**Kick-off: battery tracked carrier with a swivel deck**

We sell handling equipment to hire firms and building contractors. Their crews carry glass, beams and pallets through finished buildings by hand. They need a low carrier that passes a doorway and lets them turn the load without turning the machine.

**Load**
- 1,200 kg. Its centre may lie 350 mm off the deck's middle on level ground, 100 mm off on slopes, and 600 mm above the deck.
- Bed at least 1,200 x 650 mm, extending to at least 1,800 mm for long goods. Each extended support takes 200 kg.
- One person turns the load; it stays put along or across the machine.
- Accept customers' 50 mm square uprights.

**Size**
- At most 860 mm wide, 1,600 mm long and 460 mm to the load face.
- Own mass at most 550 kg.

**Ground**
- At most 55 kPa mean pressure when laden, on soft ground.
- Clear 50 mm sills; leave no marks.
- Laden: 1.8 km/h on the level, 20° ramps, 15° side slopes, and turning on the spot on dry concrete. It must hold on a ramp without power.

**Energy**
- 24 V, three hours at an average of 1 kW. Recharge within 12 hours from a 230 V, 10 A socket.

**Abuse and safety**
- Rain and grit; 3 g vertical shocks on a trailer.
- Recovery pull of 8.5 kN; 400 N sideways on any hand control.
- The operator stands clear of the load. There is a stop on the machine too, and no single electrical fault may defeat a stop.

**Business**
- 150 a year. Works cost below €12,000, own tooling below €10,000 in total.
- We have machining, sheet-metal, fabrication and painting shops. Regular suppliers offer castings, forgings, mouldings, gears, hydraulics, heat treatment, galvanising, electronics and upholstery.

# The design

Places are given with x forward from the swivel axis, y to the left and z up from the floor, in mm.

**What the load does to the machine**

1. **Load cases.** I allow 500 kg for the machine, so 1,700 kg, or 16.7 kN, stands on the tracks. The load 350 off centre puts 11.8 kN x 0.35 m = 4.1 kN m on the swivel. On a 20° ramp the weight pulls back with 5.7 kN; rolling, at 5 % of the weight, adds 0.8 kN.

**Fitting tracks, batteries and motors between door posts**

2. **Tracks 180 wide, 600 apart.** Over 980 between wheel centres they press with 16.7 kN / (2 x 0.98 x 0.18 m²) = 47 kPa. A 150 track gives 57 kPa and fails. A 230 track beside the same hull makes the machine 880 wide and fails too. With 180 it is 780 wide, with a hull of 400 between the tracks. The rubber is non-marking.

3. **Lithium batteries, side by side in front.** Two LiFePO4 blocks hold 2 x 12.8 V x 160 Ah = 4.1 kWh, so 3 kWh uses 73 %. Lead, used to 65 % at 35 Wh/kg, would weigh about 132 kg instead of 38 and take the machine to some 594 kg. End to end, the blocks would add 410 to the length and break that limit. Abreast, they leave 19 between them for cables.

4. **Two electric drives at the rear.** Each sprocket has a bought motor, 80:1 planetary gearbox and spring-applied brake in line. The two brakes end 44 apart in the middle of the hull. Hydraulic motors are compact, but they add a pump, its losses and the risk of oil on finished floors.

**Turning the load without raising it**

5. **A crossed roller ring inside the deck's depth.** A pivot pin with outer rollers would need a large flat track and gather grit. The sealed ring takes weight and tilt together: 2 x 4.1 kN m / 0.2275 m + 0.44 x 11.8 kN = 41 kN, against 173 static. It sits between two deck beams. Under the 60 deck tubes, with the same flange and plate between, it would put the load face at 471, over the limit; here the face is at 411.

6. **Turned by hand, locked by a bolt.** A slewing motor would need a drive, a brake and more control, all of which add cost. A sprung 20 bolt drops into one of four notches. On a 20° ramp, with the load 100 off, it holds 403 N m at a radius of 175, or 2.3 kN. Bending where it leaves its bush is 2,300 x 14.5 / 785 = 42 MPa. The 10 mm pull rod stands up to 72 out of its sleeve: 400 N bends it to 293 MPa, so it is tempered 42CrMo4.

7. **A deck of square tube.** With the load 350 off toward a corner, that end of the front beam takes 11.8 x (0.5 + 268 / 440) x (0.5 + 225 / 670) = 10.9 kN, 170 outside the hub plate. That is 1.9 kN m on a 60 x 60 x 5 tube, or 108 MPa in S355. The long rails are 60 x 60 x 4, because 50 arms slide in them. Pulled out 350, an arm with 200 kg has a lever of 385 and sees 97 MPa. Coned screws enter holes 50 apart, so friction alone doesn't hold the reach. The arms come right out and can also stand in any of six 52 square pockets.

**Torque for ramps and tight turns**

8. **Climbing.** A 20° ramp needs 6.5 kN x 0.1146 m / 2 = 372 N m at each sprocket. The motor gives 5.1 x 80 x 0.92 = 375 continuously and 935 at peak. Turning on dry concrete needs about 810, an estimate still to be tested. At 4,000 rpm the machine does 2.2 km/h.

9. **Holding and descending.** The brakes hold 8 x 80 = 640 N m at each sprocket, against 327 on 20°. Going down, the motors return about 2.45 kW. A 3.3 kW brake chopper takes what full or cold batteries refuse, for 60 s.

**Keeping the tracks on**

10. **Rigid track frames.** Three rollers on each side run on sealed bearings. Sprung rollers would add parts, and at 2.2 km/h they gain little. Each frame hangs on two pegs and takes eight M12 screws.

11. **A sprung idler.** Reversing at rated torque pushes the idler with 2 x 375 / 0.1146 = 6.5 kN. The polyurethane spring is set to 8.4, so it yields only above that. Its screw runs to the frame's heel, where a spanner reaches it with the track on. Sprocket, idler discs and fork cheeks are wear steel.

**Dry electrics and a two-channel stop**

12. **Closed drive bay, breathing battery bay.** Gaskets and a welded bulkhead shut off the drives and controllers. Each bay has drains in its floor. All cables stay inside hull and nose, and none crosses the swivel.

13. **Radio control with two stop relays.** A cable would keep the operator near the load. The relays' contacts lie in series, and each relay has its own contact in the machine's stop button and in the receiver. Either one opens the contactor and closes both brakes. Only the handset's start key resets them. The button sits on the nose's face, above the lamp and 75 ahead of the deck. On the rear panel its head would lie 66 under the deck's end.

**Making 150 a year without dies**

- Hull, frames and covers: laser-cut sheet and plate, folded and welded. Castings or pressings would use up the tooling money.
- Deck and arms: sawn tube, welded in a jig. The arms are galvanised, since paint would rub off in the rails.
- Ring seats, bosses and pegs: machined after welding, which would otherwise pull them out of plane.
- Rollers, hubs, axles and clamp screws: turned from bar or tube.
- Track guides: routed from HDPE sheet.
- Bought: tracks, gearboxes, motors, brakes, slewing ring, bearings, recoil springs, batteries, controllers, charger, radio and fasteners.

**Assembly and service**

1. Weld, machine and coat hull, frames and deck.
2. Build each track frame with its rollers, tensioner, gearbox, motor and brake. Hang it on the pegs and screw it on through holes in its outer wall and past its ends.
3. Fit sprocket and idler, then shim the axles and tighten their nuts.
4. Fit charger, receiver, chopper, controller tray and rear panel.
5. Slide in the batteries, strap them down, fit the front frame and connect the battery posts last. Fit nose and covers.
6. Lever on the tracks and tension them.
7. Fit slewing ring, index ring, deck, arms and clamp screws.

For a battery change, the isolator's key has to come out before the nose does. The lamp's plug and the stop button's wires are taken off the nose; until the wires are back, neither stop relay closes. Front cover, battery posts, fuse leads, straps and front frame are undone next, and the blocks slide forward with the tracks still on.

**Check against the brief**

- Payload: to be tested with a proof load; ring and beams hold by calculation.
- Bed: met, 1,340 x 730; 2,040 with the arms out. Supports: the arm holds, with 97 MPa of S355's 355 at full reach; the rail's mouth is to be tested. A catch against drawing an arm too far is missed.
- Turning by one person: to be tested. Four notches hold the deck along or across.
- Uprights: met, 52 square pockets.
- Width, length, height: met, 780, 1,474 over stop button and rear clamp screws (1,516 with the lock handle at the rear), and 412.5 over the raised tread.
- Mass: to be weighed; the sums allow 500 kg.
- Ground pressure: met, 47 kPa. Sills: met, 60 clear. Marks: to be tested.
- Speed: met, 2.2 km/h; drag then takes 0.5 kW of the motors' 3.2. Ramp: to be tested, since continuous torque has under 1 % in hand and the rolling drag is assumed; peak torque covers short ramps. With the load 100 to one side, the sprocket there can need 372 + 403 x 0.1146 / 0.6 = 449 N m, so long ramps call for motors of 6.1 N m continuous instead of 5.1, and for controllers that bear some 86 A continuously instead of 80. Holding: met, 640 N m against 327 + 77 = 404 on that side.
- Tipping: met standing still, to be tested in motion. With the machine's own centre taken as 0.3 m up and over the swivel, the common centre moves 362 on the ramp, against 465 to the sprocket, and 285 on the side slope, against 352 to the rollers' edge.
- Turning on the spot: to be tested.
- Energy: met, 73 % used. Recharge: met, from empty too. The controls stay on meanwhile and take up to 3.5 - 2.6 = 0.9 A of the charger's 16, so that is 160 Ah / 15.1 A = 10.6 h. A 12 A charger would need 160 Ah / 11.1 A = 14.4 h.
- Shocks: to be tested. At 3 g each battery strap screw takes 280 N.
- Recovery pull: met at the eye, 8,500 / (2 x 8 x 19.5) = 27 MPa in shear, against 205 for S355; its welds are to be tested. Hand controls: lock rod met, 293 MPa against a yield of 900; others to be tested.
- Rain and grit: to be tested, also on the stop button's contacts, since the nose isn't sealed. Operator clear of the load: met while driving, by radio, but not while turning the deck by hand; the buyer must be asked whether that will do. Stops: a button on the machine, still to be tried under long goods, and two channels; fault tests to be done. One short from the control supply to the line behind both relays would still defeat a stop, so one relay must cut that line and the other the returns of contactor and brakes.
- Works cost and tooling: not costed; to be priced against €12,000 and €10,000 before release. Folded sheet, sawn tube and the hand-turned deck serve it.

Some weak spots stay open. The first must change before release, as must the stop relays' wiring. The arms have no end stop, because they must come out as uprights. One drawn too far can drop with its load, so a sprung catch must stop each arm at full reach until a hand lifts it. Its form has to be worked out: there are only 14 between the rails and the covers that they swing over, and 25 beside the rails within the tracks' width. It must also pass over the clamp screws' holes without dropping in, and still spring home when gritty. The model below has no catches. Long goods on the arms reach out over the stop button, so until it has been tried with them the handset is the main stop; if the button proves out of reach, a second one must be added. The button stands 39 ahead of the nose, meets a wall first and has to be checked after a bump; it needs a guard, not drawn yet. Without suspension, shocks reach the load; what glass may bear is a question for the buyer. A hard turn pushes the idler back by an estimated 3 to 5 mm; the turning test must show that the track stays on. The front cover comes off only with the deck across.

design.py (build123d, millimetres) builds the pieces and their assembly, and ends with product, the parts list, where each made piece names the folder of its shop programs. Its other words: bodies: what moves as one, the first standing still; joins: how the copies of a body hold; joints: a tree, each at 0 in the pose drawn; stops: copies that meet at the end of a range; couples: gears, screws, belts and cables; rolls: how it runs on the floor; springs: their two ends; cables: drawn only; order: each copy with the way it comes from, and how far; show: about six seconds of the product at work; along: threaded on before the wire is fixed; carries: the load of its use; yearly: how many are made in a year; spec: the ratings, loads, sizes and flows of such a product; drives: what moves each axis; tools: tool points with their payload. Part 1 of 5:

FILE: design.py
"""Tracked carrier with a swivel deck, 1,200 kg payload, 24 V.

Chassis sizes: x forward from the swivel axis, y to the left, z up from the floor. Deck sizes: x along the deck, y across it.
"""
import math
from collections import namedtuple

from build123d import *
from build123d.topology import SkipClean


HEADING = -90
SWIVEL = 30
SIDES = (1, -1)  # left, right

# Axles
AXLE_Z = 150
SPROCKET_X = -465
WHEELBASE = 980
IDLER_X = SPROCKET_X + WHEELBASE
ROLLER_XS, SPARE_SLOT_XS = (310, 58, -260), (132, -81)
TRACK_Y = 300

# Rubber track 180 x 72 x 37
TRACK_W = 180
LINKS, TEETH, LINK_PITCH = 37, 10, 72
NEW_BASE = (LINKS - TEETH) * LINK_PITCH / 2  # a new track closes on these centres; its straight runs are drawn out to the wheelbase
CORD_R = TEETH * LINK_PITCH / (2 * math.pi)
FIRST_LINK = 31  # ahead of the sprocket, in the lower run
TRACK_IN, TRACK_EDGE, TRACK_BACK, TRACK_OUT = 112, 125, 130, 150  # radii round a wheel
BAR_R, BAR_D = 107, 30  # the links' bars, on which sprocket and idler run
GROOVE_W, GROOVE_R = 20, 127
HORN_H, HORN_IN, HORN_OUT = 30, 16, 34
CHANNEL_W, LUG_SLANT, LUG_TOP, LUG_FOOT, LUG_SHIFT = 36, 30, 26, 62, 0

# Hull
HULL_T, HULL_R = 5, 8
HULL_Y = 200
HULL_IN = HULL_Y - HULL_T
HULL_REAR, HULL_FRONT = -560, 648
KEEL_Z, BELLY_Z, RIM_Z = 62, 66, 329
FLOOR_FRONT, CHIN_Z = 525, 126  # from the floor's end the belly rises to the nose
FLOOR_Z = BELLY_Z + HULL_T
TOP_Z, TOP_T, TOP_REAR, TOP_FRONT, TOP_HOLE = 323, 10, -280, 200, 290
BULKHEAD_XS, HEADER_H = (98, -200), 30
HEADERS_AT = [(TOP_FRONT - HULL_T, TOP_Z), (HULL_FRONT - 12, RIM_Z), (TOP_REAR - HULL_T, RIM_Z)]
DUCT_Z, DUCT_D = 257, 80  # cable way through the bulkheads
DUCT_WAYS = {"minus": (277, 11), "plus": (259, 11), "lamp": (243, 5), "stop": (234, 6), "charger": (225, 5)}  # height and diameter of each cable
CHOPPER_DUCT_AT, CHOPPER_DUCT_D = (-152, 286), 60  # through the rear bulkhead
CHOPPER_WAYS = {"minus": (12, -4, 11), "plus": (-12, -4, 11), "signal": (0, 14, 5)}  # each cable's place in it, and its diameter
DRAINS, DRAIN_D = [(x, s * 184) for x in (-520, 0, 485) for s in SIDES], 8
MOTOR_HOLE = 140  # passes the motor, and the brake with its lead
BOSS_D, BOSS_L, BOSS_TAP, BOSS_DRILL = 35, 34, 22, 27
BOSS_HOLE, BOSS_SPIGOT_L = 20, 4  # locates a boss or peg in the hull's side
PEGS, PEG_D, PEG_L = [(150, 190), (350, 190)], 20, 10
TOW_Z, TOW_T, TOW_L, TOW_W, TOW_HOLE = 93, 8, 65, 110, 26
GUSSET_L, GUSSET_H = 140, 54
EARTH_AT, PANEL_EARTH_AT = (120, 270), (0, 250)  # on the rear wall and on the rear panel
LEDGE_Z, LEDGE_T, LEDGE_W = 222, 6, 26

# Covers
COVER_T, COVER_R, COVER_Z, SKIRT_Z = 2, 2, 334, 284
SKIRT_Y = HULL_Y + 1.5  # inside of skirts and cheeks: they pass over a coated hull that is welded 2 too wide
COVER_PAD = (5.3, 15, 1.2)  # fills that gap at each screw; a wide hull takes thinner ones
SLOPE_X, SLOPE, SLOPE_END = 305, 20, 204
SLOPE_T, SLOPE_L, FRONT_COVER_REAR = 3, 108, 295  # the cover laps over the fixed slope
EAVE = 6  # the rear cover sheds its water past the rear panel
FRONT_COVER_SCREWS = [(452, 303), (559, 303)]
REAR_COVER_SCREWS = [(-381, 315), (-520, 315)]
WINDOW_X, WINDOW_L, WINDOW_W, WINDOW_LAP, WINDOW_T = 486, 244, 296, 18, 10
WINDOW_RAIL_T, WINDOW_RAIL_W, WINDOW_PLAY = 1.5, 13, 0.5
COVER_GASKET_T, COVER_GASKET_W = 4, 10  # foam, squeezed to 3
PANEL_T, PANEL_R = 3, 3
FRONT_X, FRONT_Y, FRONT_HIGH = 655, SKIRT_Y + PANEL_T, 331
APRON_BEND, TAB_W, TAB_LOW = 61, 24, 102
APRON_L, APRON_Y = 40, HULL_IN - 2
SKID_ALONG, SKID_LAP, SKID_PLAY = 12, 25, 0.5  # where it starts down the apron, its tail under the floor, and its play under floor and ledges
SKID_LEDGE_ALONG, SKID_LEDGE = 36, (10, 20, 96)
NOSE_LUG_W, NOSE_LUG_T = 20, 10
CHEEK_REAR, CHEEK_KNEE, CHEEK_TOP = 470, 570, 600
CHEEK_SCREW = (612, 316)  # above the track; the front frame's other two screws are behind the nose
FRONT_WINDOW = (300, 205, 306)  # width, sill, lintel
PLATE_X, PLATE_Z, PLATE_W, PLATE_H, PLATE_T = 603, 231, 60, 124, 1
PLATE_PIN_D, PLATE_PIN_L, PLATE_PINS = 2, 3, [(x * (PLATE_W / 2 - 4), y * (PLATE_H / 2 - 4)) for x in SIDES for y in SIDES]
NOSE_X, NOSE_Y, NOSE_LOW, NOSE_HIGH = 745, 165, 158, 297  # its face
NOSE_FOOT_LOW, NOSE_FOOT_HIGH = 126, 308
NOSE_SCREW_ZS = (321, 112)
STOP_Z = 254  # the stop button, on the nose's face above the lamp
LAMP_Z, LAMP_L, LAMP_H, LAMP_T, LAMP_SCREW_Y = 189, 136, 62, 12, 52
LENS_T, LENS_FLANGE_T, LENS_SCREW_Y, LENS_RECESS = 7, 2, 35.5, (82, 28, 8)
ISOLATOR_AT, ISOLATOR_Z, ISOLATOR_HOLE = 32, 270, 25  # its key stands through the nose's left facet, this far back along it
BRACKET_IN, BRACKET_W, BRACKET_FOOT = 16, 40, 22  # the isolator's bracket lies this far inside the facet
KEY_BLADE = (10, 5, 12)
GUARD_Y, GUARD_LOW, GUARD_HIGH = 110, 222, 330
GUARD_CHEEK = [(-566, 310), (-607, 305, 6), (-635, 275, 6), (-590, GUARD_LOW, 6), (-566, GUARD_LOW)]
GUARD_SCREWS = [(y, z) for y in (-84, 84) for z in (240, 300)]
REAR_WINDOW = (150, 236, 321)  # width, sill, lintel
REAR_GASKET_W, REAR_GASKET_T, REAR_GASKET_GAP = 186, 3, 2  # foam
INLET_AT, AERIAL_AT = (45, 266), (58, 309)
PANEL_HOLE, AERIAL_HOLE = 22.3, 12.5
PANEL_GASKET_D, PANEL_GASKET_T, PANEL_GASKET_GAP = 34, 1.5, 1.2

# Track frame: y from the middle of its track
FRAME_IN, SHROUD_T, SHROUD_R, BACK_T = 54, 6, 8, 12
FRAME_LOW, FRAME_HIGH, FRAME_FRONT = 74, 220, 495
FRAME_CEILING = FRAME_HIGH - SHROUD_T
FRAME_NOTCH = [(410, FRAME_LOW, 4), (410, 147, 8), (428, 168, 8), (FRAME_FRONT, 168, 8)]
FRAME_HEEL, FRAME_SHOULDER = -335, -312
BACK_LOBE = 103
AXLE_SLOT = 16.5
SHROUD_HOLES = [(112, 140, 17), (200, 150, 10), (250, 160, 7), (325, 161, 6), (376, 161, 6), (-226, 150, 17), (-205, 134, 6), (-175, 174, 6), (-232, 178, 6), (106, 178, 6),
                (-266, 143, 6), (143, 152, 6), (167, 133, 7), (167, 90, 6)]
SHROUD_TOP_HOLES = [(-292, 183, 6), (-218, 197, 16)]  # beside the bend
SHROUD_WINDOWS = [(-32, 152, 8, 8), (48, 174, 10, 7), (45, 123, 10, 7), (174, 176, 6, 6), (207, 167, 12, 7), (-121, 158, 14, 22)]  # x, z, length, height
DOUBLER_T, DOUBLER_REAR, DOUBLER_STEP, DOUBLER_LOWS = 3, 275, 408, (190, 180)
KEY_HOLE = 20  # the frame's screws go straight in through holes of this size
KEY_HOLES, TOP_KEY_HOLES = [(-171, 122), (-57, 121), (177, 110)], [(-174, 195), (-28, 195)]
FRAME_TOE = (420, 86)  # the front screw, reached past the notch
FRAME_BOLTS = [(-335, 195), *TOP_KEY_HOLES, *KEY_HOLES, (-350, 86), FRAME_TOE]
END_PLATE_L = 58  # ends below the way of the tension screw's spanner
HORN_GATE = (80, 40)  # width and height of the notch in it, through which a lifted track's horns pass
GUIDE_BOLTS, GUIDE_BOLT_HOLE = [(-108, 190), (22, 190)], 30
GUIDE_REAR, GUIDE_FRONT, GUIDE_LOW, GUIDE_T, SLEEVE_D = -195, 74, 168, 30, 22
GUIDE_EYES = [(-160, 236), (-15, 236)]
IDLER_GAP, IDLER_GAP_X = 37, 372
RAIL_X, RAIL_Z, RAIL_H, RAIL_BEVEL = 372, 188, 12, 3
SLOT_END_R = 5  # in the corners of the fork's slot, and on the rail's nose that stops there
ANCHOR_X, ANCHOR_T, ANCHOR_LOW, ANCHOR_FOOT = 180, 15, 162, 134
TONGUE_W = 48  # what hangs between a roller's flanges
TENSION_D, TENSION_Z, TENSION_THREAD = 16, 156, 120
TENSION_TRAVEL, TAKE_UP = 48, 7  # from a new track's centres, 40 back to fit it and 15 forward as it wears
HEAD_FLATS, HEAD_L = 22, 16
# The jam nuts push on the anchor through a recoil spring, set to 8.4 kN, above the thrust at rated torque. A stone in the track drives the screw up to 7.5 back, at 21 kN.
RECOIL_BORE, RECOIL_D, RECOIL_FREE, RECOIL_FITTED = 17, 63, 50, 45  # elastomer spring ISO 10069-1
SPRING_PLATE_D, SPRING_PLATE_T = 72, 6
FORK_T, FORK_IN, FORK_REAR, FORK_LOW, FORK_HIGH, EAR_W, EAR_LOW = 10, 43.5, 325, 171, 206, 80, 111
BRIDGE_T, BRIDGE_FOOT = 20, 139

# Wheels, each on two sealed bearings: half the width between the walls, the bearing's sizes, the shoulders in wheel and on axle, and the spacer
Mount = namedtuple("Mount", "inside bore outside width race shoulder_bore axle_d spacer_d spacer_l")
ROLLER_MOUNT = Mount(FRAME_IN, 25, 52, 15, 33.6, 46, 30, 33, 8.5)  # 6205-2RS C3
# A track that runs backward wraps its tight run round the idler: 8.2 kN on each bearing at peak torque, 9.6 with scrub and weight, against a static rating of 16
IDLER_MOUNT = Mount(FORK_IN, 30, 72, 19, 44.6, 64, 40, 40, 5.5)  # 6306-2RS C3
SEAT_FIT, JOURNAL_FIT = 0.015, 0.013  # under size: M7, as the outer ring turns; g6, as the axle's nuts clamp the inner ring
MOUTH_PLAY, SPACER_PLAY = 1, 0.5
SHIM_T, SHIM_W, SHIM_L = 0.5, 40, 46  # a wheel goes in with this play on each side
SHIM_SEAT, SHIM_THROAT, SHIM_RELIEF, SHIM_BACK = 16.1, 15, 12, 2
ROLLER_D, ROLLER_HALF, ROLLER_GAP, WAIST_D = 130, 52, 35, 66
ROLLER_Z = AXLE_Z - TRACK_IN + ROLLER_D / 2
ROLLER_AXLE_HALF, IDLER_AXLE_HALF = 90, 79
IDLER_T, IDLER_HOLES, IDLER_HOLE, IDLER_HOLE_R = 15, 6, 40, 76  # two discs side by side fill the way between the horns
HUB_D, HUB_HALF, HUB_FLANGE_D, HUB_FLANGE_T, HUB_PCD, HUB_SCREW = 85, 41.5, 112, 10, 99, 6

# Drive
RATIO = 80
PILOT_D, SPINDLE_PCD, DRIVE_SCREWS = 150, 172, 8
SPINDLE_L, SPINDLE_FLANGE_D, SPINDLE_FLANGE_T, STUB_D = 24, 190, 16, 90
DRUM_D, DRUM_Y, DRUM_FLANGE_D, DRUM_FLANGE_T = 150, 380, 192, 10
OIL_PLUGS, DATA_PLATE, DATA_PLATE_X = [(29, 33, 12), (54, 14, 6)], (36, 72), -30  # on the hub's face; each plug's radius, diameter and key
RELEASE_D, RELEASE_PITCH, RELEASE_HEAD_D, RELEASE_HEAD_H = 16, 1.5, 21, 3
SPROCKET_T, SPROCKET_TIP, SPROCKET_PCD, GULLET_R = 15, 125, 176, 16
MOTOR_D, MOTOR_L, MOTOR_FLANGE_D, MOTOR_FLANGE_T = 110, 157, 180, 10
MOTOR_PILOT, MOTOR_PCD, SHAFT_D = 80, 134, 19
SOCKET_Y, SOCKET_R, PLUG_L, PHASE_PITCH = 135, 60, 20, 18
SEAL_D, SEAL_BORE, SEAL_T = 180, 150, 18
BACK_Y = TRACK_Y - FRAME_IN  # the face on which the gearbox seats
MOTOR_Y = BACK_Y - SPINDLE_L

# Swivel
PAD_D, PAD_BORE, PAD_T, PAD_FLOOR = 364, 244, 15, 10
RING_Z = TOP_Z + TOP_T + PAD_FLOOR
INDEX_D, INDEX_BORE, INDEX_T, NOTCH_DEPTH = 364, 230, 8, 16
FLANGE_D, FLANGE_T, SPIGOT_L = 226, 15, 5

# Deck
DECK_L, DECK_W, DECK_Z = 1340, 730, 411
TREAD_T, TREAD_INSET = 3, 1
TEAR_PITCH, TEAR_L, TEAR_W, TEAR_H, TEAR_ROW = 60, 24, 3, 1.5, -20  # a tear's flat top
TUBE = 60
RAIL_WALL, LIGHT_WALL, BEAM_WALL, TUBE_R, BEAM_R = 4, 3, 5, 6, 8
TUBE_Z = DECK_Z - TREAD_T - TUBE / 2
LONG_RAIL_Y, END_RAIL_X = (DECK_W - TUBE) / 2, (DECK_L - TUBE) / 2
SOCKET_X, WELD_ROOM = DECK_L / 2 - TUBE, 5  # a stowed socket's welded face; its 3 mm fillet lies between it and the rail's end
LONG_RAIL_L, CROSS_L = 2 * (SOCKET_X - WELD_ROOM), DECK_W - 2 * TUBE
END_RAIL_L = CROSS_L - 6
BEAM_X, JOIST_X = 220, 430
POCKETS = [(x * (END_RAIL_X - TUBE), y * (LONG_RAIL_Y - TUBE)) for x in (-1, 0, 1) for y in SIDES]
POCKET_FLOOR_T, POCKET_DRAIN = 3, 12
HUB_PLATE_L, HUB_PLATE_W, HUB_PLATE_T = 2 * BEAM_X - TUBE, 330, 15
HEAD_HOLE, HEAD_SINK = 20, 5.5  # counterbores under the centre disc for ISO 7380 M10 heads
DISC_D, DISC_T, DISC_PLAY = 280, 4, 2
DISC_GASKET_D, DISC_GASKET_T, DISC_GASKET_GAP = 254, 3, 2  # foam
DISC_DRAIN_PCD, DISC_DRAIN_D = 270, 11  # outside the gasket
DISC_SCREWS = [(x, y) for x in (-30, 30) for y in (-65, 65)]
CORNERS = [(e, s) for e in (1, -1) for s in SIDES]
ARM, ARM_L, ARM_TRAVEL = 50, 545, 350
ARM_PLAY = (TUBE - 2 * RAIL_WALL - ARM) / 2
SIDE_CLAMP_X, END_CLAMP_Y = 450, 150
KNOB_D, KNOB_H, KNOB_SHANK, KNOB_RELIEF = 24, 10, 20, 4.15
DOG_D, DOG_L, DOG_HOLE, ARM_STEP = 6, 5, 8.5, 50  # a clamp screw's point enters one of a row of holes in its arm
DOG_CONE = 1.5  # finds a hole that is up to 2.75 off, as when an arm is pushed in to its weld
SIDE_RING_X, END_RING_Y, RING_AXIS_Z, RING_OFF = 545, 250, 400, 6
RING_WIRE, RING_R, RING_DROP, SADDLE_W = 8, 25, 24, 36

# Deck lock
LOCK_D, LOCK_TRAVEL, LOCK_SPARE = 20, 15, 3
BUSH_HOLE, BUSH_L, COLLAR_D, COLLAR_T = 30, 80, 28, 8
BUSH_D = BUSH_HOLE - 0.1
BUSH_X = BEAM_X - TUBE / 2
LOCK_L = BUSH_X + BUSH_L + LOCK_TRAVEL + COLLAR_T - INDEX_D / 2
SPRING_X = INDEX_D / 2 + LOCK_L
SPRING_L = JOIST_X - TUBE / 2 - SPRING_X
SPRING_D, SPRING_WIRE, SPRING_COILS, SPRING_FREE = 15, 1.6, 28, 160
ROD_D, ROD_THREAD = 10, 18
ROD_SLEEVE_D = 16
PIN_GUIDE_L, PIN_GUIDE_W, PIN_GUIDE_T = 36, 36, 4
HANDLE_X, HANDLE_D, HANDLE_MID, HANDLE_LEG, HANDLE_BEND, HANDLE_R = 739, 16, 30, 32, 12, 50
ROD_L = HANDLE_X + HANDLE_D / 2 - 2 - (SPRING_X - ROD_THREAD)

# Electrics
BATTERY_X, BATTERY_Y, BATTERY_L, BATTERY_W, BATTERY_H, POST_H = 316, 96.5, 410, 174, 205, 7
POST_X, POST_Y, MAT_T = 165, 45, 3
BATTERY_Z = FLOOR_Z + MAT_T
STRAP_XS, STRAP_W, STRAP_T, STRAP_HALF, STRAP_SCREW_Y, STRAP_SET = (335, 410), 40, 6, HULL_IN - 5, 179, 4
BUFFER_ALONG, BUFFER = 126, (340, 20, 8)  # down the skid plate from the chin
CLEAT_T, CLEAT_W = 8, 26
CUSHION_L, CUSHION_Y, CUSHION_T, CUSHION_SQUEEZE, DIVIDER = 150, 90, 15, 4, (380, 16, 8)
SIDE_GUIDE, SIDE_GUIDE_Z, SIDE_GUIDE_TAP = (526, 10, 20), 150, 12
GRIP_W, GRIP_Z = 100, 140
STRAP_Z = BATTERY_Z + BATTERY_H + CUSHION_T - CUSHION_SQUEEZE
TRAY_REAR, TRAY_FRONT, TRAY_Y, TRAY_T = -540, -292, 190, 6
TRAY_Z = LEDGE_Z + LEDGE_T + TRAY_T
TRAY_SCREW_XS, TRAY_SCREW_Y = (-520, -308), 181
TRAY_DUCTS, TRAY_DUCT_D = [(-372, 56), (-372, -56)], 30
FOOT_T = 5  # every unit's mounting foot
CONTROLLER_X, CONTROLLER, CONTROLLER_FEET = -416, (155, 110, 40), [(x, y) for x in (-70, 70) for y in (-47, 47)]
CONTACTOR_X, CONTACTOR, CONTACTOR_FEET = -352, (72, 70, 40), [(0, -28), (0, 28)]
CONTROL_FUSE_AT, CONTROL_FUSE, CONTROL_FUSE_FEET = (-322, 58), (56, 24, 24), [(-22, 0), (22, 0)]
CHARGER_AT, CHARGER, CHARGER_FEET = (-338, -58), (96, 220, 50), [(x, y) for x in (-32, 32) for y in (-103, 103)]
RECEIVER_AT, RECEIVER, RECEIVER_FEET = (-338, 112), (70, 112, 34), [(0, -49), (0, 49)]
CHOPPER, CHOPPER_FEET, CHOPPER_STUD_XS, CHOPPER_SIGNAL = (200, 120, 80), [(x, y) for x in (-92, 92) for y in (-52, 52)], (30, 62), (46, 36)  # across the floor under the swivel
FUSE_Z, FUSE, FUSE_FEET = 166, (100, 36, 28), [(-42, 0), (42, 0)]
BOARD_X, BOARD_L, BOARD_W, BOARD_T, STANDOFF_H = -452, 100, 110, 1.6, 10
BOARD_HOLES = [(x * (BOARD_L / 2 - 5), y * (BOARD_W / 2 - 5)) for x in SIDES for y in SIDES]
BOARD_SOCKETS = {"supply": (42, 24), "contactor": (42, 0), "charger": (42, -22), "receiver": (-20, 0), "stop": (20, -22), "lamp": (-42, 24),
                 "left brake": (26, 46), "right brake": (26, -47), "left controller": (-12, 47), "right controller": (-12, -47), "precharge": (2, 24), "chopper": (8, -47)}
TERMINAL_BOSS, TERMINAL_L, TERMINAL_NUT_H = 4, 17, 8  # M8 studs, long enough for two heavy lugs, a light one and the nut
MINUS_STUD, PLUS_STUD, CONTACTOR_STUD, FUSE_STUD, ISOLATOR_STUD = 66, 38, 26, 25, 14  # from the middle of each unit
ISOLATOR_DEEP, ISOLATOR_NECK, CONTROLLER_SOCKET_Z = 44, 12, 21
SIGNAL_D, SIGNAL_H, SIGNAL_GRIP, SIGNAL_PLUG_L = 12, 10, 8, 24  # round M12 sockets and their plugs
CONTROLLER_SIGNAL, RECEIVER_SIGNAL, RECEIVER_COAX = (-44, 0), (0, -24), (22, -30)
GLAND_L, CHARGER_GLANDS = 12, {"mains": (-28, 74), "inhibit": (-28, -10), "plus": (30, 40), "minus": (30, -30)}

LEAD_IN = 1

# Standard fasteners: thread, then clearance hole and pitch. Every screw without a locking nut goes in with medium threadlocker, except at terminals.
CLEAR = {3: 3.4, 4: 4.5, 5: 5.5, 6: 6.6, 8: 9, 10: 11, 12: 13.5, 16: 17.5}
PITCH = {3: 0.5, 4: 0.7, 5: 0.8, 6: 1, 8: 1.25, 10: 1.5, 12: 1.75, 16: 2}
HEXAGON = {8: (13, 5.3), 10: (16, 6.4), 12: (18, 7.5)}  # across flats, head
CAP = {3: (5.5, 2.5), 4: (7, 3), 5: (8.5, 4), 6: (10, 5), 8: (13, 6), 10: (16, 8), 12: (18, 10)}  # head, key
BUTTON = {5: (9.5, 2.75, 3), 6: (10.5, 3.3, 4), 10: (17.5, 5.5, 6)}  # head, height, key
SUNK_D = 11.2  # head of ISO 10642 M5
WASHER = {16: (17, 30, 3)}
CLINCH = {4: (5.4, 7.9, 2), 6: (8.7, 11, 4)}  # shank and hole, body, height
WELD_NUT_H, THIN_NUT_H = 10, 8
WELD_COLLAR_D, WELD_COLLAR_BORE, WELD_COLLAR_H = 14.8, 13, 1.4  # centring collar of DIN 929 M12


# ---------------------------------------------------------------- catalogue units
# Bolted crossed roller bearing 160 x 295 x 35, sealed on both sides and bedded on its pad in flange sealant
SLEW_D = 160  # bore
SLEW_OD = 295  # outer diameter
SLEW_B = 35  # width
SLEW_PITCH = 227.5  # rollers' circle
SLEW_ROLLER = 14.0  # roller diameter, about
SLEW_N = 12  # holes in each ring
SLEW_PCI = 184  # inner ring's holes' circle
SLEW_TH = 10  # inner ring's thread, right through
SLEW_PCO = 270  # outer ring's holes' circle
SLEW_HOLE = 11  # outer ring's screw hole
SLEW_HEAD = 17.5  # counterbore diameter
SLEW_SINK = 10.8  # counterbore depth
SLEW_PORT_ANGLE, SLEW_PORT_DEEP = 105, 8  # grease port in the outer ring, M6
SLEW_PORT = Rot(0, 0, SLEW_PORT_ANGLE) * Pos(SLEW_OD / 2, 0, SLEW_B / 2) * Rot(0, 90, 0)


def make_slew_outer_ring():
    p, h, c = SLEW_PITCH / 2, SLEW_ROLLER * 0.707, SLEW_B / 2
    with BuildPart() as ring:
        with BuildSketch(Plane.XZ):
            with BuildLine():  # the V is the rollers' track
                Polyline((p + 0.25, 0), (SLEW_OD / 2, 0), (SLEW_OD / 2, SLEW_B), (p + 0.25, SLEW_B), (p + 0.25, c + h), (p + 0.25 + h, c), (p + 0.25, c - h), close=True)
            make_face()
        revolve(axis=Axis.Z)
        chamfer(ring.edges().filter_by(GeomType.CIRCLE).group_by(SortBy.RADIUS)[-1], SLEW_B * 0.05)
        with Locations((0, 0, SLEW_B)):
            with PolarLocations(SLEW_PCO / 2, SLEW_N):
                CounterBoreHole(SLEW_HOLE / 2, SLEW_HEAD / 2, SLEW_SINK)
        with Locations(SLEW_PORT):
            Hole(NIPPLE_D / 2, SLEW_PORT_DEEP)
            Hole(1.5, SLEW_OD / 2 - p)  # on to the rollers
    return ring.part


def make_slew_inner_ring():
    p, h, c = SLEW_PITCH / 2, SLEW_ROLLER * 0.707, SLEW_B / 2
    with BuildPart() as ring:
        with BuildSketch(Plane.XZ):
            with BuildLine():
                Polyline((SLEW_D / 2, 0), (p - 0.25, 0), (p - 0.25, c - h), (p, c - h), (p + h, c), (p, c + h), (p - 0.25, c + h), (p - 0.25, SLEW_B), (SLEW_D / 2, SLEW_B), close=True)
            make_face()
        revolve(axis=Axis.Z)
        chamfer(ring.edges().filter_by(GeomType.CIRCLE).group_by(SortBy.RADIUS)[0], SLEW_B * 0.05)
        with PolarLocations(SLEW_PCI / 2, SLEW_N):
            Cylinder(SLEW_TH / 2, 2 * SLEW_B, mode=Mode.SUBTRACT)  # tapped through
    return ring.part


# Spring-applied brake 8 N m
BRAKE_OD = 103  # coil body's diameter
BRAKE_L = 42.8  # length from the mounting face
BRAKE_PCD = 90  # circle of the three mounting screws
BRAKE_HOLE = 5.3  # hole for a mounting screw
BRAKE_SLEEVE = 9  # diameter of the spacer sleeves round the screws
BRAKE_FLANGE = 0  # thickness of the steel flange on z = 0; 0 if the disc rubs on the machine's own face
BRAKE_DISC = 7  # friction disc's thickness
BRAKE_PLATE = 6  # armature plate's thickness
BRAKE_GAP = 0.2  # air gap when braked
BRAKE_BORE = 19  # hub's bore, H7
BRAKE_KEY = 6  # keyway's width
BRAKE_KH = 2.8  # keyway's depth in the hub
BRAKE_HUB = 30  # hub's outer diameter
BRAKE_HL = 20  # hub's length
BRAKE_WIRE = 1.6  # lead's outer diameter
BRAKE_COIL_Z = BRAKE_FLANGE + BRAKE_DISC + BRAKE_PLATE + BRAKE_GAP
BRAKE_LEAD_Z = BRAKE_COIL_Z + 0.3 * (BRAKE_L - BRAKE_COIL_Z)


def brake_helper(d, low, high):
    """Upright round bars where the three screws pass."""
    with BuildPart() as bars:
        with Locations(*[(BRAKE_PCD / 2 * math.cos(math.radians(a)), BRAKE_PCD / 2 * math.sin(math.radians(a)), (low + high) / 2) for a in (90, 210, 330)]):
            Cylinder(d / 2, high - low)
    return bars.part


def make_brake_body():
    low = BRAKE_COIL_Z
    with BuildPart() as body:
        with Locations((0, 0, (low + BRAKE_L) / 2)):
            Cylinder(BRAKE_OD / 2, BRAKE_L - low)
        chamfer(body.edges().group_by(Axis.Z)[-1], 0.01 * BRAKE_OD)
        with Locations((0, 0, BRAKE_L)):
            Cylinder(BRAKE_PCD * 0.36, 1.6, mode=Mode.SUBTRACT)  # shallow recess on the back
        add(brake_helper(BRAKE_SLEEVE, 0, low + 1))
        if BRAKE_FLANGE:
            with Locations((0, 0, BRAKE_FLANGE / 2)):
                Cylinder(BRAKE_OD / 2, BRAKE_FLANGE)
        with Locations((0, 0, BRAKE_L / 2)):
            Cylinder(BRAKE_HUB / 2 + 0.5, BRAKE_L, mode=Mode.SUBTRACT)
        add(brake_helper(BRAKE_HOLE, 0, BRAKE_L), mode=Mode.SUBTRACT)
        with Locations((0, -BRAKE_OD / 2, BRAKE_LEAD_Z)):
            Box(2 * BRAKE_WIRE + 1, 6, BRAKE_WIRE + 1, mode=Mode.SUBTRACT)  # where the leads come out
    return body.part


def make_brake_plate():
    low = BRAKE_FLANGE + BRAKE_DISC
    with BuildPart() as plate:
        with Locations((0, 0, low + BRAKE_PLATE / 2)):
            Cylinder(BRAKE_OD / 2 - 0.5, BRAKE_PLATE)
            Cylinder(BRAKE_HUB / 2 + 0.5, BRAKE_PLATE, mode=Mode.SUBTRACT)
        add(brake_helper(BRAKE_SLEEVE + 0.4, low, low + BRAKE_PLATE), mode=Mode.SUBTRACT)  # it slides on the sleeves
    return plate.part


def make_brake_rotor():
    with BuildPart() as rotor:
        with Locations((0, 0, BRAKE_FLANGE + BRAKE_DISC / 2)):
            Cylinder((BRAKE_PCD - BRAKE_SLEEVE) / 2 - 1, BRAKE_DISC)
        with Locations((0, 0, BRAKE_FLANGE + BRAKE_HL / 2)):
            Cylinder(BRAKE_HUB / 2, BRAKE_HL)
            Cylinder(BRAKE_BORE / 2, BRAKE_HL, mode=Mode.SUBTRACT)
            Box(BRAKE_KEY, BRAKE_BORE / 2 + BRAKE_KH, BRAKE_HL, align=(Align.CENTER, Align.MIN, Align.CENTER), mode=Mode.SUBTRACT)
    return rotor.part


# Emergency stop button 22 mm
STOP_D = 22  # threaded body in the hole
STOP_COLLAR = 29.5  # collar diameter
STOP_COLLAR_H = 11  # collar height
STOP_HEAD = 40  # mushroom head diameter
STOP_HEAD_H = 19  # head height
STOP_RISE = 39  # head's top above the panel, without a key
STOP_TRAVEL = 5  # travel to the latch
STOP_KEY_D = 0  # lock barrel in the head, 0 for twist release
STOP_PANEL = 2  # panel thickness that it is drawn for
STOP_MAX_PANEL = 5  # thickest panel
STOP_NUT = 29  # fixing ring diameter
STOP_NUT_H = 6  # fixing ring height
STOP_DEEP = 47  # depth behind the panel's front, without solder tabs
STOP_BLOCK_W = 10  # width of one contact block
STOP_BLOCK_L = 38  # length of the contact blocks
STOP_BLOCKS = 2  # contact blocks side by side
STOP_SCREW = 5.5  # head of a terminal screw, turned from behind (0: solder tabs)
STOP_TERM_W = 0  # solder tab's width (0: screw terminals)
STOP_TERM_T = 0  # solder tab's thickness
STOP_TERM_L = 0  # solder tab's length


def make_stop_body():
    with BuildPart() as body:
        Cylinder(STOP_COLLAR / 2, STOP_COLLAR_H, align=(Align.CENTER, Align.CENTER, Align.MIN))
        fillet(body.edges().group_by(Axis.Z)[-1], 1.2)
        Cylinder(STOP_D / 2, STOP_MAX_PANEL + STOP_NUT_H + 2, rotation=(180, 0, 0), align=(Align.CENTER, Align.CENTER, Align.MIN))
        with Locations((0, 0, STOP_COLLAR_H)):
            Cylinder(0.41 * STOP_D + 0.15, 2 * STOP_TRAVEL + 2, mode=Mode.SUBTRACT)  # the head's stem slides here
    return body.part


def make_stop_head():
    with BuildPart() as head:
        with Locations((0, 0, STOP_RISE - STOP_HEAD_H / 2)):
            Cylinder(STOP_HEAD / 2, STOP_HEAD_H)
        fillet(head.edges().group_by(Axis.Z)[-1], 0.5 * STOP_HEAD_H)
        fillet(head.edges().group_by(Axis.Z)[0], 1.5)
        with Locations((0, 0, STOP_COLLAR_H - 0.8)):
            Cylinder(0.41 * STOP_D, STOP_RISE - STOP_COLLAR_H - 2, align=(Align.CENTER, Align.CENTER, Align.MIN))
        if STOP_KEY_D:
            with Locations((0, 0, STOP_RISE - 1)):
                Cylinder(STOP_KEY_D / 2, 5, align=(Align.CENTER, Align.CENTER, Align.MIN))
            with Locations((0, 0, STOP_RISE + 4)):
                Box(2, 0.55 * STOP_KEY_D, 6, mode=Mode.SUBTRACT)  # keyway
        else:
            with BuildSketch(Plane.XY.offset(STOP_RISE)):  # arrows that show the way to turn
                for a in (0, 120, 240):
                    SlotArc(CenterArc((0, 0), 0.19 * STOP_HEAD, a, 60), 0.035 * STOP_HEAD)
                    with Locations(Location((0.19 * STOP_HEAD * math.cos(math.radians(a)), 0.19 * STOP_HEAD * math.sin(math.radians(a)), 0), (0, 0, a + 30))):
                        RegularPolygon(0.07 * STOP_HEAD, 3)
            extrude(amount=-0.7, mode=Mode.SUBTRACT)
    return head.part


def make_stop_nut():
    with BuildPart() as nut:
        with Locations((0, 0, -STOP_PANEL - STOP_NUT_H / 2)):
            Cylinder(STOP_NUT / 2, STOP_NUT_H)
            with PolarLocations(STOP_NUT / 2, 12):
                Cylinder(0.05 * STOP_NUT, STOP_NUT_H, mode=Mode.SUBTRACT)
            Cylinder(STOP_D / 2, STOP_NUT_H, mode=Mode.SUBTRACT)
    return nut.part


def make_stop_contacts():
    top = -STOP_MAX_PANEL - STOP_NUT_H - 2
    with BuildPart() as contacts:
        with Locations((0, 0, top - 3)):
            Box(STOP_COLLAR, STOP_COLLAR, 6)  # coupling on the body's end
        fillet(contacts.edges().filter_by(Axis.Z), 2)
        with Locations((0, 0, (top - 6 - STOP_DEEP) / 2)):
            with GridLocations(STOP_BLOCK_W, 0, STOP_BLOCKS, 1):
                Box(STOP_BLOCK_W - 0.3, STOP_BLOCK_L, STOP_DEEP + top - 6)
        if STOP_SCREW:
            with GridLocations(STOP_BLOCK_W, STOP_BLOCK_L, STOP_BLOCKS, 2):
                with Locations((0, 0, 8 - STOP_DEEP)):
                    Box(4.5, 12, 4.5, mode=Mode.SUBTRACT)  # the wire goes in at the block's end
            with GridLocations(STOP_BLOCK_W, STOP_BLOCK_L - 10, STOP_BLOCKS, 2):
                with Locations((0, 0, -STOP_DEEP)):
                    Cylinder(STOP_SCREW / 2 + 0.5, 6, mode=Mode.SUBTRACT)
                with Locations((0, 0, 2.2 - STOP_DEEP)):
                    Cylinder(STOP_SCREW / 2, 2.4)  # terminal screw, sunk
                with Locations((0, 0, 1 - STOP_DEEP)):
                    Box(STOP_SCREW, 1, 1.6, mode=Mode.SUBTRACT)
        else:
            with Locations((0, 0, -STOP_DEEP - STOP_TERM_L / 2)):
                with GridLocations(STOP_BLOCK_W, STOP_BLOCK_L - 1.6 * STOP_TERM_W, STOP_BLOCKS, 2):
                    Box(STOP_TERM_W, STOP_TERM_T, STOP_TERM_L)
    return contacts.part


# Slotted spring pin ISO 8752 4 x 24
PIN_D = 4  # nominal diameter: that of the drilled hole
PIN_L = 24  # length
PIN_WALL = 0.8  # wall thickness
PIN_CHAMFER = 0.75  # length of the tapered ends
PIN_SLOT = 0.48  # slot width, fitted


def make_spring_pin():
    with BuildPart() as pin:
        with Locations((0, 0, -PIN_L / 2)):
            Cylinder(PIN_D / 2, PIN_L)
            chamfer(pin.edges().filter_by(GeomType.CIRCLE), PIN_CHAMFER, 0.5 * PIN_WALL)
            Cylinder(PIN_D / 2 - PIN_WALL, PIN_L, mode=Mode.SUBTRACT)
        with Locations((0, -PIN_D / 2, -PIN_L / 2)):
            Box(PIN_SLOT, PIN_D, PIN_L, mode=Mode.SUBTRACT)
    return pin.part


# Grease nipple M6, DIN 71412 A
NIPPLE_D = 6  # thread, major diameter
NIPPLE_DEEP = 5.5  # length of the thread
NIPPLE_AF = 7  # hexagon, across flats
NIPPLE_BODY = 3  # height of the hexagon
NIPPLE_ANGLE = 0  # the head's lean from the thread's axis
NIPPLE_Z = 3  # height at which the head's axis leaves the thread's
NIPPLE_OUT = 0  # along the head's axis to its foot
NIPPLE_HEAD = 6.5  # diameter of the head's bead, which the coupler grips


def make_grease_nipple():
    lean = math.radians(NIPPLE_ANGLE)
    along = (math.sin(lean), 0, math.cos(lean))
    with BuildPart() as nipple:
        Cylinder(NIPPLE_D / 2, NIPPLE_DEEP, align=(Align.CENTER, Align.CENTER, Align.MAX))
        chamfer(nipple.edges().group_by(Axis.Z)[0], 0.6)
        with BuildSketch():
            RegularPolygon(NIPPLE_AF / 2, 6, major_radius=False, rotation=30)  # a flat faces +x
        extrude(amount=NIPPLE_BODY)
        with BuildSketch(Plane(origin=(0, 0, NIPPLE_Z), x_dir=(along[2], 0, -along[0]), z_dir=(0, -1, 0))):  # half the head
            f = NIPPLE_OUT
            Polygon((0, 0), (3, 0), (3, f), (2.45, f + 1.4), (2.45, f + 2.8), (NIPPLE_HEAD / 2, f + 3.8), (NIPPLE_HEAD / 2, f + 4.9), (1.6, f + 7.5), (0, f + 7.5), align=None)
        revolve(axis=Axis((0, 0, NIPPLE_Z), along))
        with Locations(Plane(origin=(0, 0, NIPPLE_Z), x_dir=(along[2], 0, -along[0]), z_dir=along).offset(NIPPLE_OUT + 7.5)):
            Cylinder(1, 1, mode=Mode.SUBTRACT)
            with Locations((0, 0, -0.9)):
                Sphere(0.9)  # the ball that closes it
        with Locations((0, 0, -NIPPLE_DEEP)):
            Cylinder(1.25, NIPPLE_DEEP + NIPPLE_Z, align=(Align.CENTER, Align.CENTER, Align.MIN), mode=Mode.SUBTRACT)
    return nipple.part


# V-ring V-220L, for shafts of 210 to 233; 198 in the bore and 10.5 wide when free, drawn as fitted
V_RING_SECTION, V_RING_BODY = 6.5, 4
V_RING_PRESS = 0.3  # it is drawn this far into the rim that it grips and the face that it runs on


def make_swivel_seal():
    """Stretched round the hub flange, with its back on the hub plate; its lip, at z = 0, runs on the index ring."""
    r, high = FLANGE_D / 2, FLANGE_T - INDEX_T
    bore, out, heel, lip = r - V_RING_PRESS, r + V_RING_SECTION, high - V_RING_BODY, -V_RING_PRESS
    with BuildPart() as seal:
        revolve(turned([(bore, heel - 1), (out, lip), (out + 1, lip), (out + 1, 0.8), (r + 2, heel), (out - 1, heel + 0.5), (out - 2, high), (bore, high)]), Axis.Z)
    return seal.part


# Crimp ring terminal M6
TAG_HOLE = 6.4  # hole in the ring
TAG_B = 12  # ring's outer diameter
TAG_T = 0.8  # ring thickness
TAG_F = 11  # from the stud's axis to the sleeve
TAG_H = 10.5  # sleeve length
TAG_BARREL = 4.0  # barrel's outer diameter; its bore is BARREL - 2 T
TAG_BARRELL = 4.8  # barrel length
TAG_SLEEVE = 4.9  # sleeve diameter before crimping


def make_tag_terminal():
    with BuildPart() as terminal:
        with BuildSketch():
            Circle(TAG_B / 2)
            with Locations((TAG_F / 2 - 0.1, 0)):
                Rectangle(TAG_F - 0.2, 0.85 * TAG_BARREL)  # the neck, which runs into the barrel
            Circle(TAG_HOLE / 2, mode=Mode.SUBTRACT)
        extrude(amount=TAG_T)
        with BuildSketch(Plane.YZ.offset(TAG_F - 0.8)):
            with Locations((0, TAG_BARREL / 2)):
                Circle(TAG_BARREL / 2)
                Circle(TAG_BARREL / 2 - TAG_T, mode=Mode.SUBTRACT)
        extrude(amount=TAG_BARRELL)
    return terminal.part


def make_tag_sleeve():
    with BuildPart() as sleeve:
        with BuildSketch(Plane.YZ.offset(TAG_F)):
            with Locations((0, TAG_BARREL / 2)):
                Circle(TAG_SLEEVE / 2)
                Circle(TAG_BARREL / 2 + 0.03, mode=Mode.SUBTRACT)
        extrude(amount=TAG_H)
        fillet(sleeve.edges().filter_by(GeomType.CIRCLE).group_by(Axis.X)[-1].sort_by(SortBy.RADIUS)[-1], 0.2)
    return sleeve.part


# Weld stud ISO 13918 PT M6 x 12
STUD_L, STUD_FLANGE_D, STUD_FLANGE_T = 12, 7.5, 1


def make_earth_stud():
    with BuildPart() as stud:
        Cylinder(6 / 2, STUD_L, align=FROM_ZERO)
        Cylinder(STUD_FLANGE_D / 2, STUD_FLANGE_T, align=FROM_ZERO)
    return stud.part


LOCK_Z = RING_Z + SLEW_B + INDEX_T / 2
FROM_ZERO = (Align.CENTER, Align.CENTER, Align.MIN)
TO_ZERO = (Align.CENTER, Align.CENTER, Align.MAX)


# ---------------------------------------------------------------- sketch and sheet-metal features
def outline(points, plane=Plane.XY):
    """A polygon of (x, y) or (x, y, corner radius)."""
    with BuildSketch(plane) as sketch:
        with BuildLine():
            Polyline(*[p[:2] for p in points], close=True)
        make_face()
        for x, y, radius in (p for p in points if len(p) > 2):
            fillet(sketch.vertices().sort_by_distance((x, y, 0))[0], radius)
    return sketch.sketch


def wall(plane, corners, thickness):
    """A flat of sheet on a plane, through corners (x, y, z) or (x, y, z, radius) as seen square to it."""
    flat = [(*tuple(plane.to_local_coords(Vector(c[:3])))[:2], *c[3:]) for c in corners]
    return Solid.extrude(outline(flat, plane).face(), plane.z_dir * thickness)


def fold(a, b, up, out, angle, thickness, radius):
    """A bend from the edge a-b of a flat whose metal lies toward up; the bend leaves it toward out. Gives the bend and the plane of the flange beyond it."""
    a, b, up, out = Vector(a), Vector(b), Vector(up), Vector(out)
    along = out.cross(up)
    section = Face(Wire.make_polygon([a, b, b + up * thickness, a + up * thickness]))
    axis = Axis(a + up * (thickness + radius), along) if angle > 0 else Axis(a - up * radius, -along)
    turned = lambda v: v.rotate(Axis((0, 0, 0), axis.direction), abs(angle))
    start = axis.position + turned((a + b) / 2 - axis.position)
    return Solid.revolve(section, abs(angle), axis), Plane(start, along, turned(up))


def setback(angle, thickness, radius):
    """From a bend's start to the sharp outer corner."""
    return (thickness + radius) * math.tan(math.radians(angle / 2))


def turned(profile):
    """The half section (radius, z) of a turned piece."""
    return outline(profile, Plane.XZ)


def both_ends(half):
    """A half section that is the same toward -z."""
    return [*half, *[(r, -z) for r, z in reversed(half)]]


def box_section(size, wall_t, radius, plane=Plane.XY):
    with BuildSketch(plane) as sketch:
        RectangleRounded(size, size, radius)
        RectangleRounded(size - 2 * wall_t, size - 2 * wall_t, radius - wall_t, mode=Mode.SUBTRACT)
    return sketch.sketch


def mouths(part, diameter):
    """The two rims of a round hole, the lower first."""
    return part.edges().filter_by(GeomType.CIRCLE).filter_by(lambda edge: abs(edge.radius - diameter / 2) < 0.001).sort_by(Axis.Z)


def circle_of(diameter, count, start=0):
    return [(diameter / 2 * math.cos(math.radians(start + 360 * k / count)), diameter / 2 * math.sin(math.radians(start + 360 * k / count))) for k in range(count)]


def shifted(points, at):
    return [(at[0] + x, at[1] + y) for x, y in points]


SIDE_TAPS = FRONT_COVER_SCREWS + REAR_COVER_SCREWS + [CHEEK_SCREW]
FRONT_SCREWS = [(s * (HULL_IN - SIDE_GUIDE[1] / 2), SIDE_GUIDE_Z) for s in SIDES]
FLOOR_TAPS = shifted(CHARGER_FEET, CHARGER_AT) + shifted(RECEIVER_FEET, RECEIVER_AT) + [(y, -x) for x, y in CHOPPER_FEET]
TRAY_TAPS = [p for s in SIDES for p in shifted(CONTROLLER_FEET, (CONTROLLER_X, s * SOCKET_Y))] + shifted(CONTACTOR_FEET, (CONTACTOR_X, 0)) + shifted(CONTROL_FUSE_FEET, CONTROL_FUSE_AT)
BOARD_TAPS = shifted(BOARD_HOLES, (BOARD_X, 0))
SPINDLE_HOLES = circle_of(SPINDLE_PCD, DRIVE_SCREWS, 22.5)
SPROCKET_HOLES = circle_of(SPROCKET_PCD, DRIVE_SCREWS)
MOTOR_HOLES = circle_of(MOTOR_PCD, 4, 45)
BRAKE_HOLES = circle_of(BRAKE_PCD, 3, 180)
HUB_HOLES = circle_of(HUB_PCD, IDLER_HOLES, 30)
OUTER_RING_HOLES = circle_of(SLEW_PCO, SLEW_N)
INNER_RING_HOLES = circle_of(SLEW_PCI, SLEW_N)

# ---------------------------------------------------------------- hull
def make_hull_pan():
    """Floor and rear wall in one piece; z = 0 is the belly."""
    bend, top = HULL_T + HULL_R, RIM_Z - BELLY_Z
    with BuildPart() as pan:
        add(wall(Plane.XY, [(HULL_REAR + bend, -HULL_IN, 0), (FLOOR_FRONT, -HULL_IN, 0), (FLOOR_FRONT, HULL_IN, 0), (HULL_REAR + bend, HULL_IN, 0)], HULL_T))
        corner, plane = fold((HULL_REAR + bend, -HULL_IN, 0), (HULL_REAR + bend, HULL_IN, 0), (0, 0, 1), (-1, 0, 0), 90, HULL_T, HULL_R)
        add(corner)
        add(wall(plane, [(0, -HULL_IN, bend), (0, HULL_IN, bend), (0, HULL_IN, top), (0, -HULL_IN, top)], HULL_T))
        width, sill, lintel = REAR_WINDOW
        with BuildSketch(Plane.YZ.offset(HULL_REAR)):
            with Locations((0, (sill + lintel) / 2 - BELLY_Z)):
                RectangleRounded(width, lintel - sill, 8)
            with Locations(*[(y, z - BELLY_Z) for y, z in GUARD_SCREWS]):
                Circle(5 / 2)  # tapped M5
        extrude(amount=HULL_T, mode=Mode.SUBTRACT)
        with Locations(*FLOOR_TAPS):
            Cylinder(4 / 2, HULL_T, align=FROM_ZERO, mode=Mode.SUBTRACT)  # tapped M4
        with Locations(*DRAINS):
            Cylinder(DRAIN_D / 2, HULL_T, align=FROM_ZERO, mode=Mode.SUBTRACT)
    return pan.part


DIP_Z = RIM_Z - (SLOPE_X - TOP_FRONT) * math.tan(math.radians(SLOPE))


def make_hull_side():
    with BuildPart() as side:
        with BuildSketch():
            add(outline([(HULL_REAR, KEEL_Z, 10), (FLOOR_FRONT, KEEL_Z, 10), (HULL_FRONT - 3, CHIN_Z - 4), (HULL_FRONT, CHIN_Z + 6), (HULL_FRONT, RIM_Z), (SLOPE_X, RIM_Z), (TOP_FRONT, DIP_Z),
                         (TOP_FRONT, TOP_Z), (TOP_REAR, TOP_Z), (TOP_REAR, RIM_Z), (HULL_REAR, RIM_Z)]))
            with Locations((SPROCKET_X, AXLE_Z)):
                Circle(MOTOR_HOLE / 2, mode=Mode.SUBTRACT)
            with Locations(*FRAME_BOLTS, *PEGS):
                Circle(BOSS_HOLE / 2, mode=Mode.SUBTRACT)
            with Locations(*SIDE_TAPS):
                Circle(5 / 2, mode=Mode.SUBTRACT)  # tapped M5
        extrude(amount=HULL_T)
    return side.part


def bulkhead_face(corner):
    with BuildSketch() as face:
        Rectangle(2 * HULL_IN, TOP_Z - FLOOR_Z, align=(Align.CENTER, Align.MIN))
        chamfer(face.vertices().group_by(Axis.Y)[0], corner)
        with Locations((0, DUCT_Z - FLOOR_Z)):
            Circle(DUCT_D / 2, mode=Mode.SUBTRACT)
    return face.sketch


def make_bulkhead():
    """Behind the batteries."""
    with BuildPart() as bulkhead:
        with BuildSketch():
            add(bulkhead_face(12))  # its corners clear the floor's seam and let water through
            with Locations((-85, 80), (85, 80)):
                RectangleRounded(130, 90, 25, mode=Mode.SUBTRACT)  # air passes from bay to bay
        extrude(amount=HULL_T)
    return bulkhead.part


def make_rear_bulkhead():
    """Seam-welded all round, it shuts the drive bay off from the bays that breathe."""
    with BuildPart() as bulkhead:
        with BuildSketch():
            add(bulkhead_face(4))  # the floor's seam fills its corners
            with Locations((CHOPPER_DUCT_AT[0], CHOPPER_DUCT_AT[1] - FLOOR_Z)):
                Circle(CHOPPER_DUCT_D / 2, mode=Mode.SUBTRACT)
        extrude(amount=HULL_T)
    return bulkhead.part


def make_header():
    """Ties the hull's sides together at each end of the battery bay, and under the rear cover's front edge."""
    with BuildPart() as header:
        with BuildSketch():
            Rectangle(2 * HULL_IN, HEADER_H, align=(Align.CENTER, Align.MAX))
        extrude(amount=HULL_T)
    return header.part


def make_slope_plate():
    """Roofs the battery bay's rear end. It is part of the hull, so that the front cover can be drawn from under the deck."""
    with BuildPart() as plate:
        with BuildSketch():
            Rectangle(SLOPE_L, 2 * (HULL_Y - 1), align=(Align.MIN, Align.CENTER))
        extrude(amount=SLOPE_T)
    return plate.part


def make_top_plate():
    with BuildPart() as plate:
        with BuildSketch():
            with Locations(((TOP_REAR + TOP_FRONT) / 2, 0)):
                RectangleRounded(TOP_FRONT - TOP_REAR, 2 * HULL_Y, 3)
            Circle(TOP_HOLE / 2, mode=Mode.SUBTRACT)
        extrude(amount=TOP_T)
    return plate.part


PAD_SEAT = SLEW_OD + 1
PAD_PLUGS = circle_of((PAD_D + SLEW_OD) / 2, 4, 45)  # plug welds


def make_ring_pad():
    """Its recess is milled once the hull is welded, so that the slewing ring lies flat."""
    with BuildPart() as pad:
        with BuildSketch():
            Circle(PAD_D / 2)
            Circle(PAD_BORE / 2, mode=Mode.SUBTRACT)
            with Locations(*OUTER_RING_HOLES):
                Circle(10 / 2, mode=Mode.SUBTRACT)  # tapped M10
            with Locations(*PAD_PLUGS):
                Circle(CLEAR[8] / 2, mode=Mode.SUBTRACT)
        extrude(amount=PAD_T)
        with Locations((0, 0, PAD_FLOOR)):
            Cylinder(PAD_SEAT / 2, PAD_T, align=FROM_ZERO, mode=Mode.SUBTRACT)
    return pad.part


BOSS_CORE, BOSS_SPIGOT_D = 10.2, BOSS_HOLE - 0.2
BOSS_FOOT = [(0, -BOSS_SPIGOT_L), (BOSS_SPIGOT_D / 2 - LEAD_IN, -BOSS_SPIGOT_L), (BOSS_SPIGOT_D / 2, LEAD_IN - BOSS_SPIGOT_L), (BOSS_SPIGOT_D / 2, 0), (BOSS_D / 2, 0)]
PEG_CHAMFER = 2


def make_frame_boss():
    """Bosses and pegs are faced to one plane, and tapped, once the hull is welded."""
    with BuildPart() as boss:
        revolve(turned([*BOSS_FOOT, (BOSS_D / 2, BOSS_L), (0, BOSS_L)]), Axis.Z)
        with Locations((0, 0, BOSS_L)):
            Hole(12 / 2, BOSS_TAP)  # tapped M12
            Hole(BOSS_CORE / 2, BOSS_DRILL)
    return boss.part


def make_frame_peg():
    """The track frame bears on it, and hangs on it while its screws go in."""
    r, tip = PEG_D / 2, BOSS_L + PEG_L
    with BuildPart() as peg:
        revolve(turned([*BOSS_FOOT, (BOSS_D / 2, BOSS_L), (r, BOSS_L), (r, tip - PEG_CHAMFER), (r - PEG_CHAMFER, tip), (0, tip)]), Axis.Z)
    return peg.part


def make_tow_eye():
    with BuildPart() as eye:
        with BuildSketch():
            add(outline([(0, -TOW_W / 2), (0, TOW_W / 2), (-TOW_L, TOW_HOLE, 18), (-TOW_L, -TOW_HOLE, 18)]))
            with Locations((-TOW_L / 2, 0)):
                Circle(TOW_HOLE / 2, mode=Mode.SUBTRACT)
        extrude(amount=TOW_T)
    return eye.part


def make_tow_gusset():
    """Leads the eye's pull from the rear wall into the floor."""
    with BuildPart() as gusset:
        extrude(outline([(2 * HULL_R, 0), (GUSSET_L, 0), (GUSSET_L, TOW_T), (TOW_T, GUSSET_H), (0, GUSSET_H), (0, 2 * HULL_R)]), TOW_T)
    return gusset.part


LEDGE_SPAN = TRAY_SCREW_XS[1] - TRAY_SCREW_XS[0]
LEDGE_TAPS = [(e * LEDGE_SPAN / 2, TRAY_SCREW_Y - HULL_IN) for e in SIDES]


def make_ledge():
    """Carries the tray; y = 0 is the edge that is welded to the hull's side."""
    with BuildPart() as ledge:
        with BuildSketch():
            Rectangle(LEDGE_SPAN + 32, LEDGE_W, align=(Align.CENTER, Align.MAX))
            with Locations(*LEDGE_TAPS):
                Circle(6 / 2, mode=Mode.SUBTRACT)  # tapped M6
        extrude(amount=LEDGE_T)
    return ledge.part


# ---------------------------------------------------------------- covers
APRON_Z = CHIN_Z + setback(APRON_BEND, PANEL_T, PANEL_R)
CHEEK_PINS = shifted(PLATE_PINS, (PLATE_X - FRONT_X, PLATE_Z))


def make_front_frame():
    """Front wall, with an apron for the skid plate and a cheek on each side of the hull; x = 0 is its front face."""
    bend, half, inner = PANEL_T + PANEL_R, FRONT_Y - PANEL_T - PANEL_R, APRON_Y
    rear, knee, top, step = CHEEK_REAR - FRONT_X, CHEEK_KNEE - FRONT_X, CHEEK_TOP - FRONT_X, SKIRT_Z - 2
    width, sill, lintel = FRONT_WINDOW
    apron = APRON_L - setback(APRON_BEND, PANEL_T, PANEL_R)
    chin = APRON_Z
    edge = [(half, FRONT_HIGH), (half, chin + 4), (inner, chin + 4), (inner, chin)]
    with BuildPart() as frame:
        add(wall(Plane((0, 0, 0), (0, -1, 0), (-1, 0, 0)), [(0, *p) for p in edge] + [(0, -p[0], *p[1:]) for p in reversed(edge)], PANEL_T))
        corner, plane = fold((0, -inner, chin), (0, inner, chin), (-1, 0, 0), (0, 0, -1), APRON_BEND, PANEL_T, PANEL_R)
        add(corner)
        extrude(outline([(inner, 0), (inner, apron), (-inner, apron), (-inner, 0)], plane), PANEL_T, dir=plane.z_dir)
        for s in SIDES:
            corner, plane = fold((0, s * half, chin + 4), (0, s * half, FRONT_HIGH), (-1, 0, 0), (0, s, 0), 90, PANEL_T, PANEL_R)
            add(corner)
            add(wall(plane, [(-bend, 0, chin + 4), (-bend, 0, FRONT_HIGH), (top, 0, FRONT_HIGH, 6), (knee, 0, step, 3), (rear, 0, step, 8), (rear, 0, KEEL_Z, 8),
                             (FLOOR_FRONT - FRONT_X, 0, KEEL_Z, 8), (-bend - 4, 0, CHIN_Z - 4)], PANEL_T))
        with BuildSketch(Plane.XZ):
            with Locations((CHEEK_SCREW[0] - FRONT_X, CHEEK_SCREW[1])):
                Circle(CLEAR[5] / 2)
        extrude(amount=FRONT_Y, both=True, mode=Mode.SUBTRACT)
        with BuildSketch(Plane.XZ):
            with Locations(*CHEEK_PINS):
                Circle(PLATE_PIN_D / 2)
        extrude(amount=FRONT_Y, mode=Mode.SUBTRACT)
        with BuildSketch(Plane.YZ):
            with Locations(*FRONT_SCREWS):
                Circle(CLEAR[5] / 2)
            with Locations((0, (sill + lintel) / 2)):
                RectangleRounded(width, lintel - sill, 12)
            with Locations((0, NOSE_SCREW_ZS[0])):
                Circle(CLINCH[6][0] / 2)
            with Locations(*shifted(FUSE_FEET, (0, FUSE_Z))):
                Circle(CLINCH[4][0] / 2)
        extrude(amount=-PANEL_T, mode=Mode.SUBTRACT)
    return frame.part


SKID_Z = BELLY_Z - SKID_PLAY - HULL_T


def make_skid_plate():
    """The belly's leading ramp, as thick as the floor; z = 0 is its tail's underside.

    It is welded to the front frame's apron and bears upward on a ledge on each side and, by its tail, on the floor.
    So held it folds at about 14 kN, against 7.4 when the laden machine rides over a kerb.
    """
    ramp, half, tail = math.radians(90 - APRON_BEND), APRON_Y, FLOOR_FRONT - SKID_LAP
    along = (CHIN_Z - SKID_Z + PANEL_T * math.cos(ramp)) / math.sin(ramp)  # from the chin down to its knee
    back = setback(90 - APRON_BEND, HULL_T, HULL_R)
    knee, length = FRONT_X - along * math.cos(ramp) - PANEL_T * math.sin(ramp) - back, along - SKID_ALONG - back
    with BuildPart() as plate:
        add(wall(Plane.XY, [(tail, -half, 0, 8), (knee, -half, 0), (knee, half, 0), (tail, half, 0, 8)], HULL_T))
        corner, plane = fold((knee, -half, 0), (knee, half, 0), (0, 0, 1), (1, 0, 0), 90 - APRON_BEND, HULL_T, HULL_R)
        add(corner)
        extrude(outline([(half, 0), (half, length), (-half, length), (-half, 0)], plane), HULL_T, dir=plane.z_dir)
    return plate.part


def make_skid_ledge():
    """On each wall of the hull, clear of the batteries' way; welded along its top and round both ends."""
    with BuildPart() as ledge:
        Box(*SKID_LEDGE, align=(Align.CENTER, Align.MIN, Align.MIN))
    return ledge.part


def make_nose_lug():
    """Welded under the apron, for the nose's lower screw; x = 0 is its front face."""
    heel = CHIN_Z - NOSE_LUG_T / math.tan(math.radians(APRON_BEND))
    with BuildPart() as lug:
        extrude(outline([(0, TAB_LOW), (0, CHIN_Z), (-NOSE_LUG_T, heel), (-NOSE_LUG_T, TAB_LOW)], Plane.XZ), NOSE_LUG_W / 2, both=True)
        with Locations(Location((0, 0, NOSE_SCREW_ZS[1]), (0, 90, 0))):
            Hole(6 / 2)  # tapped M6
    return lug.part
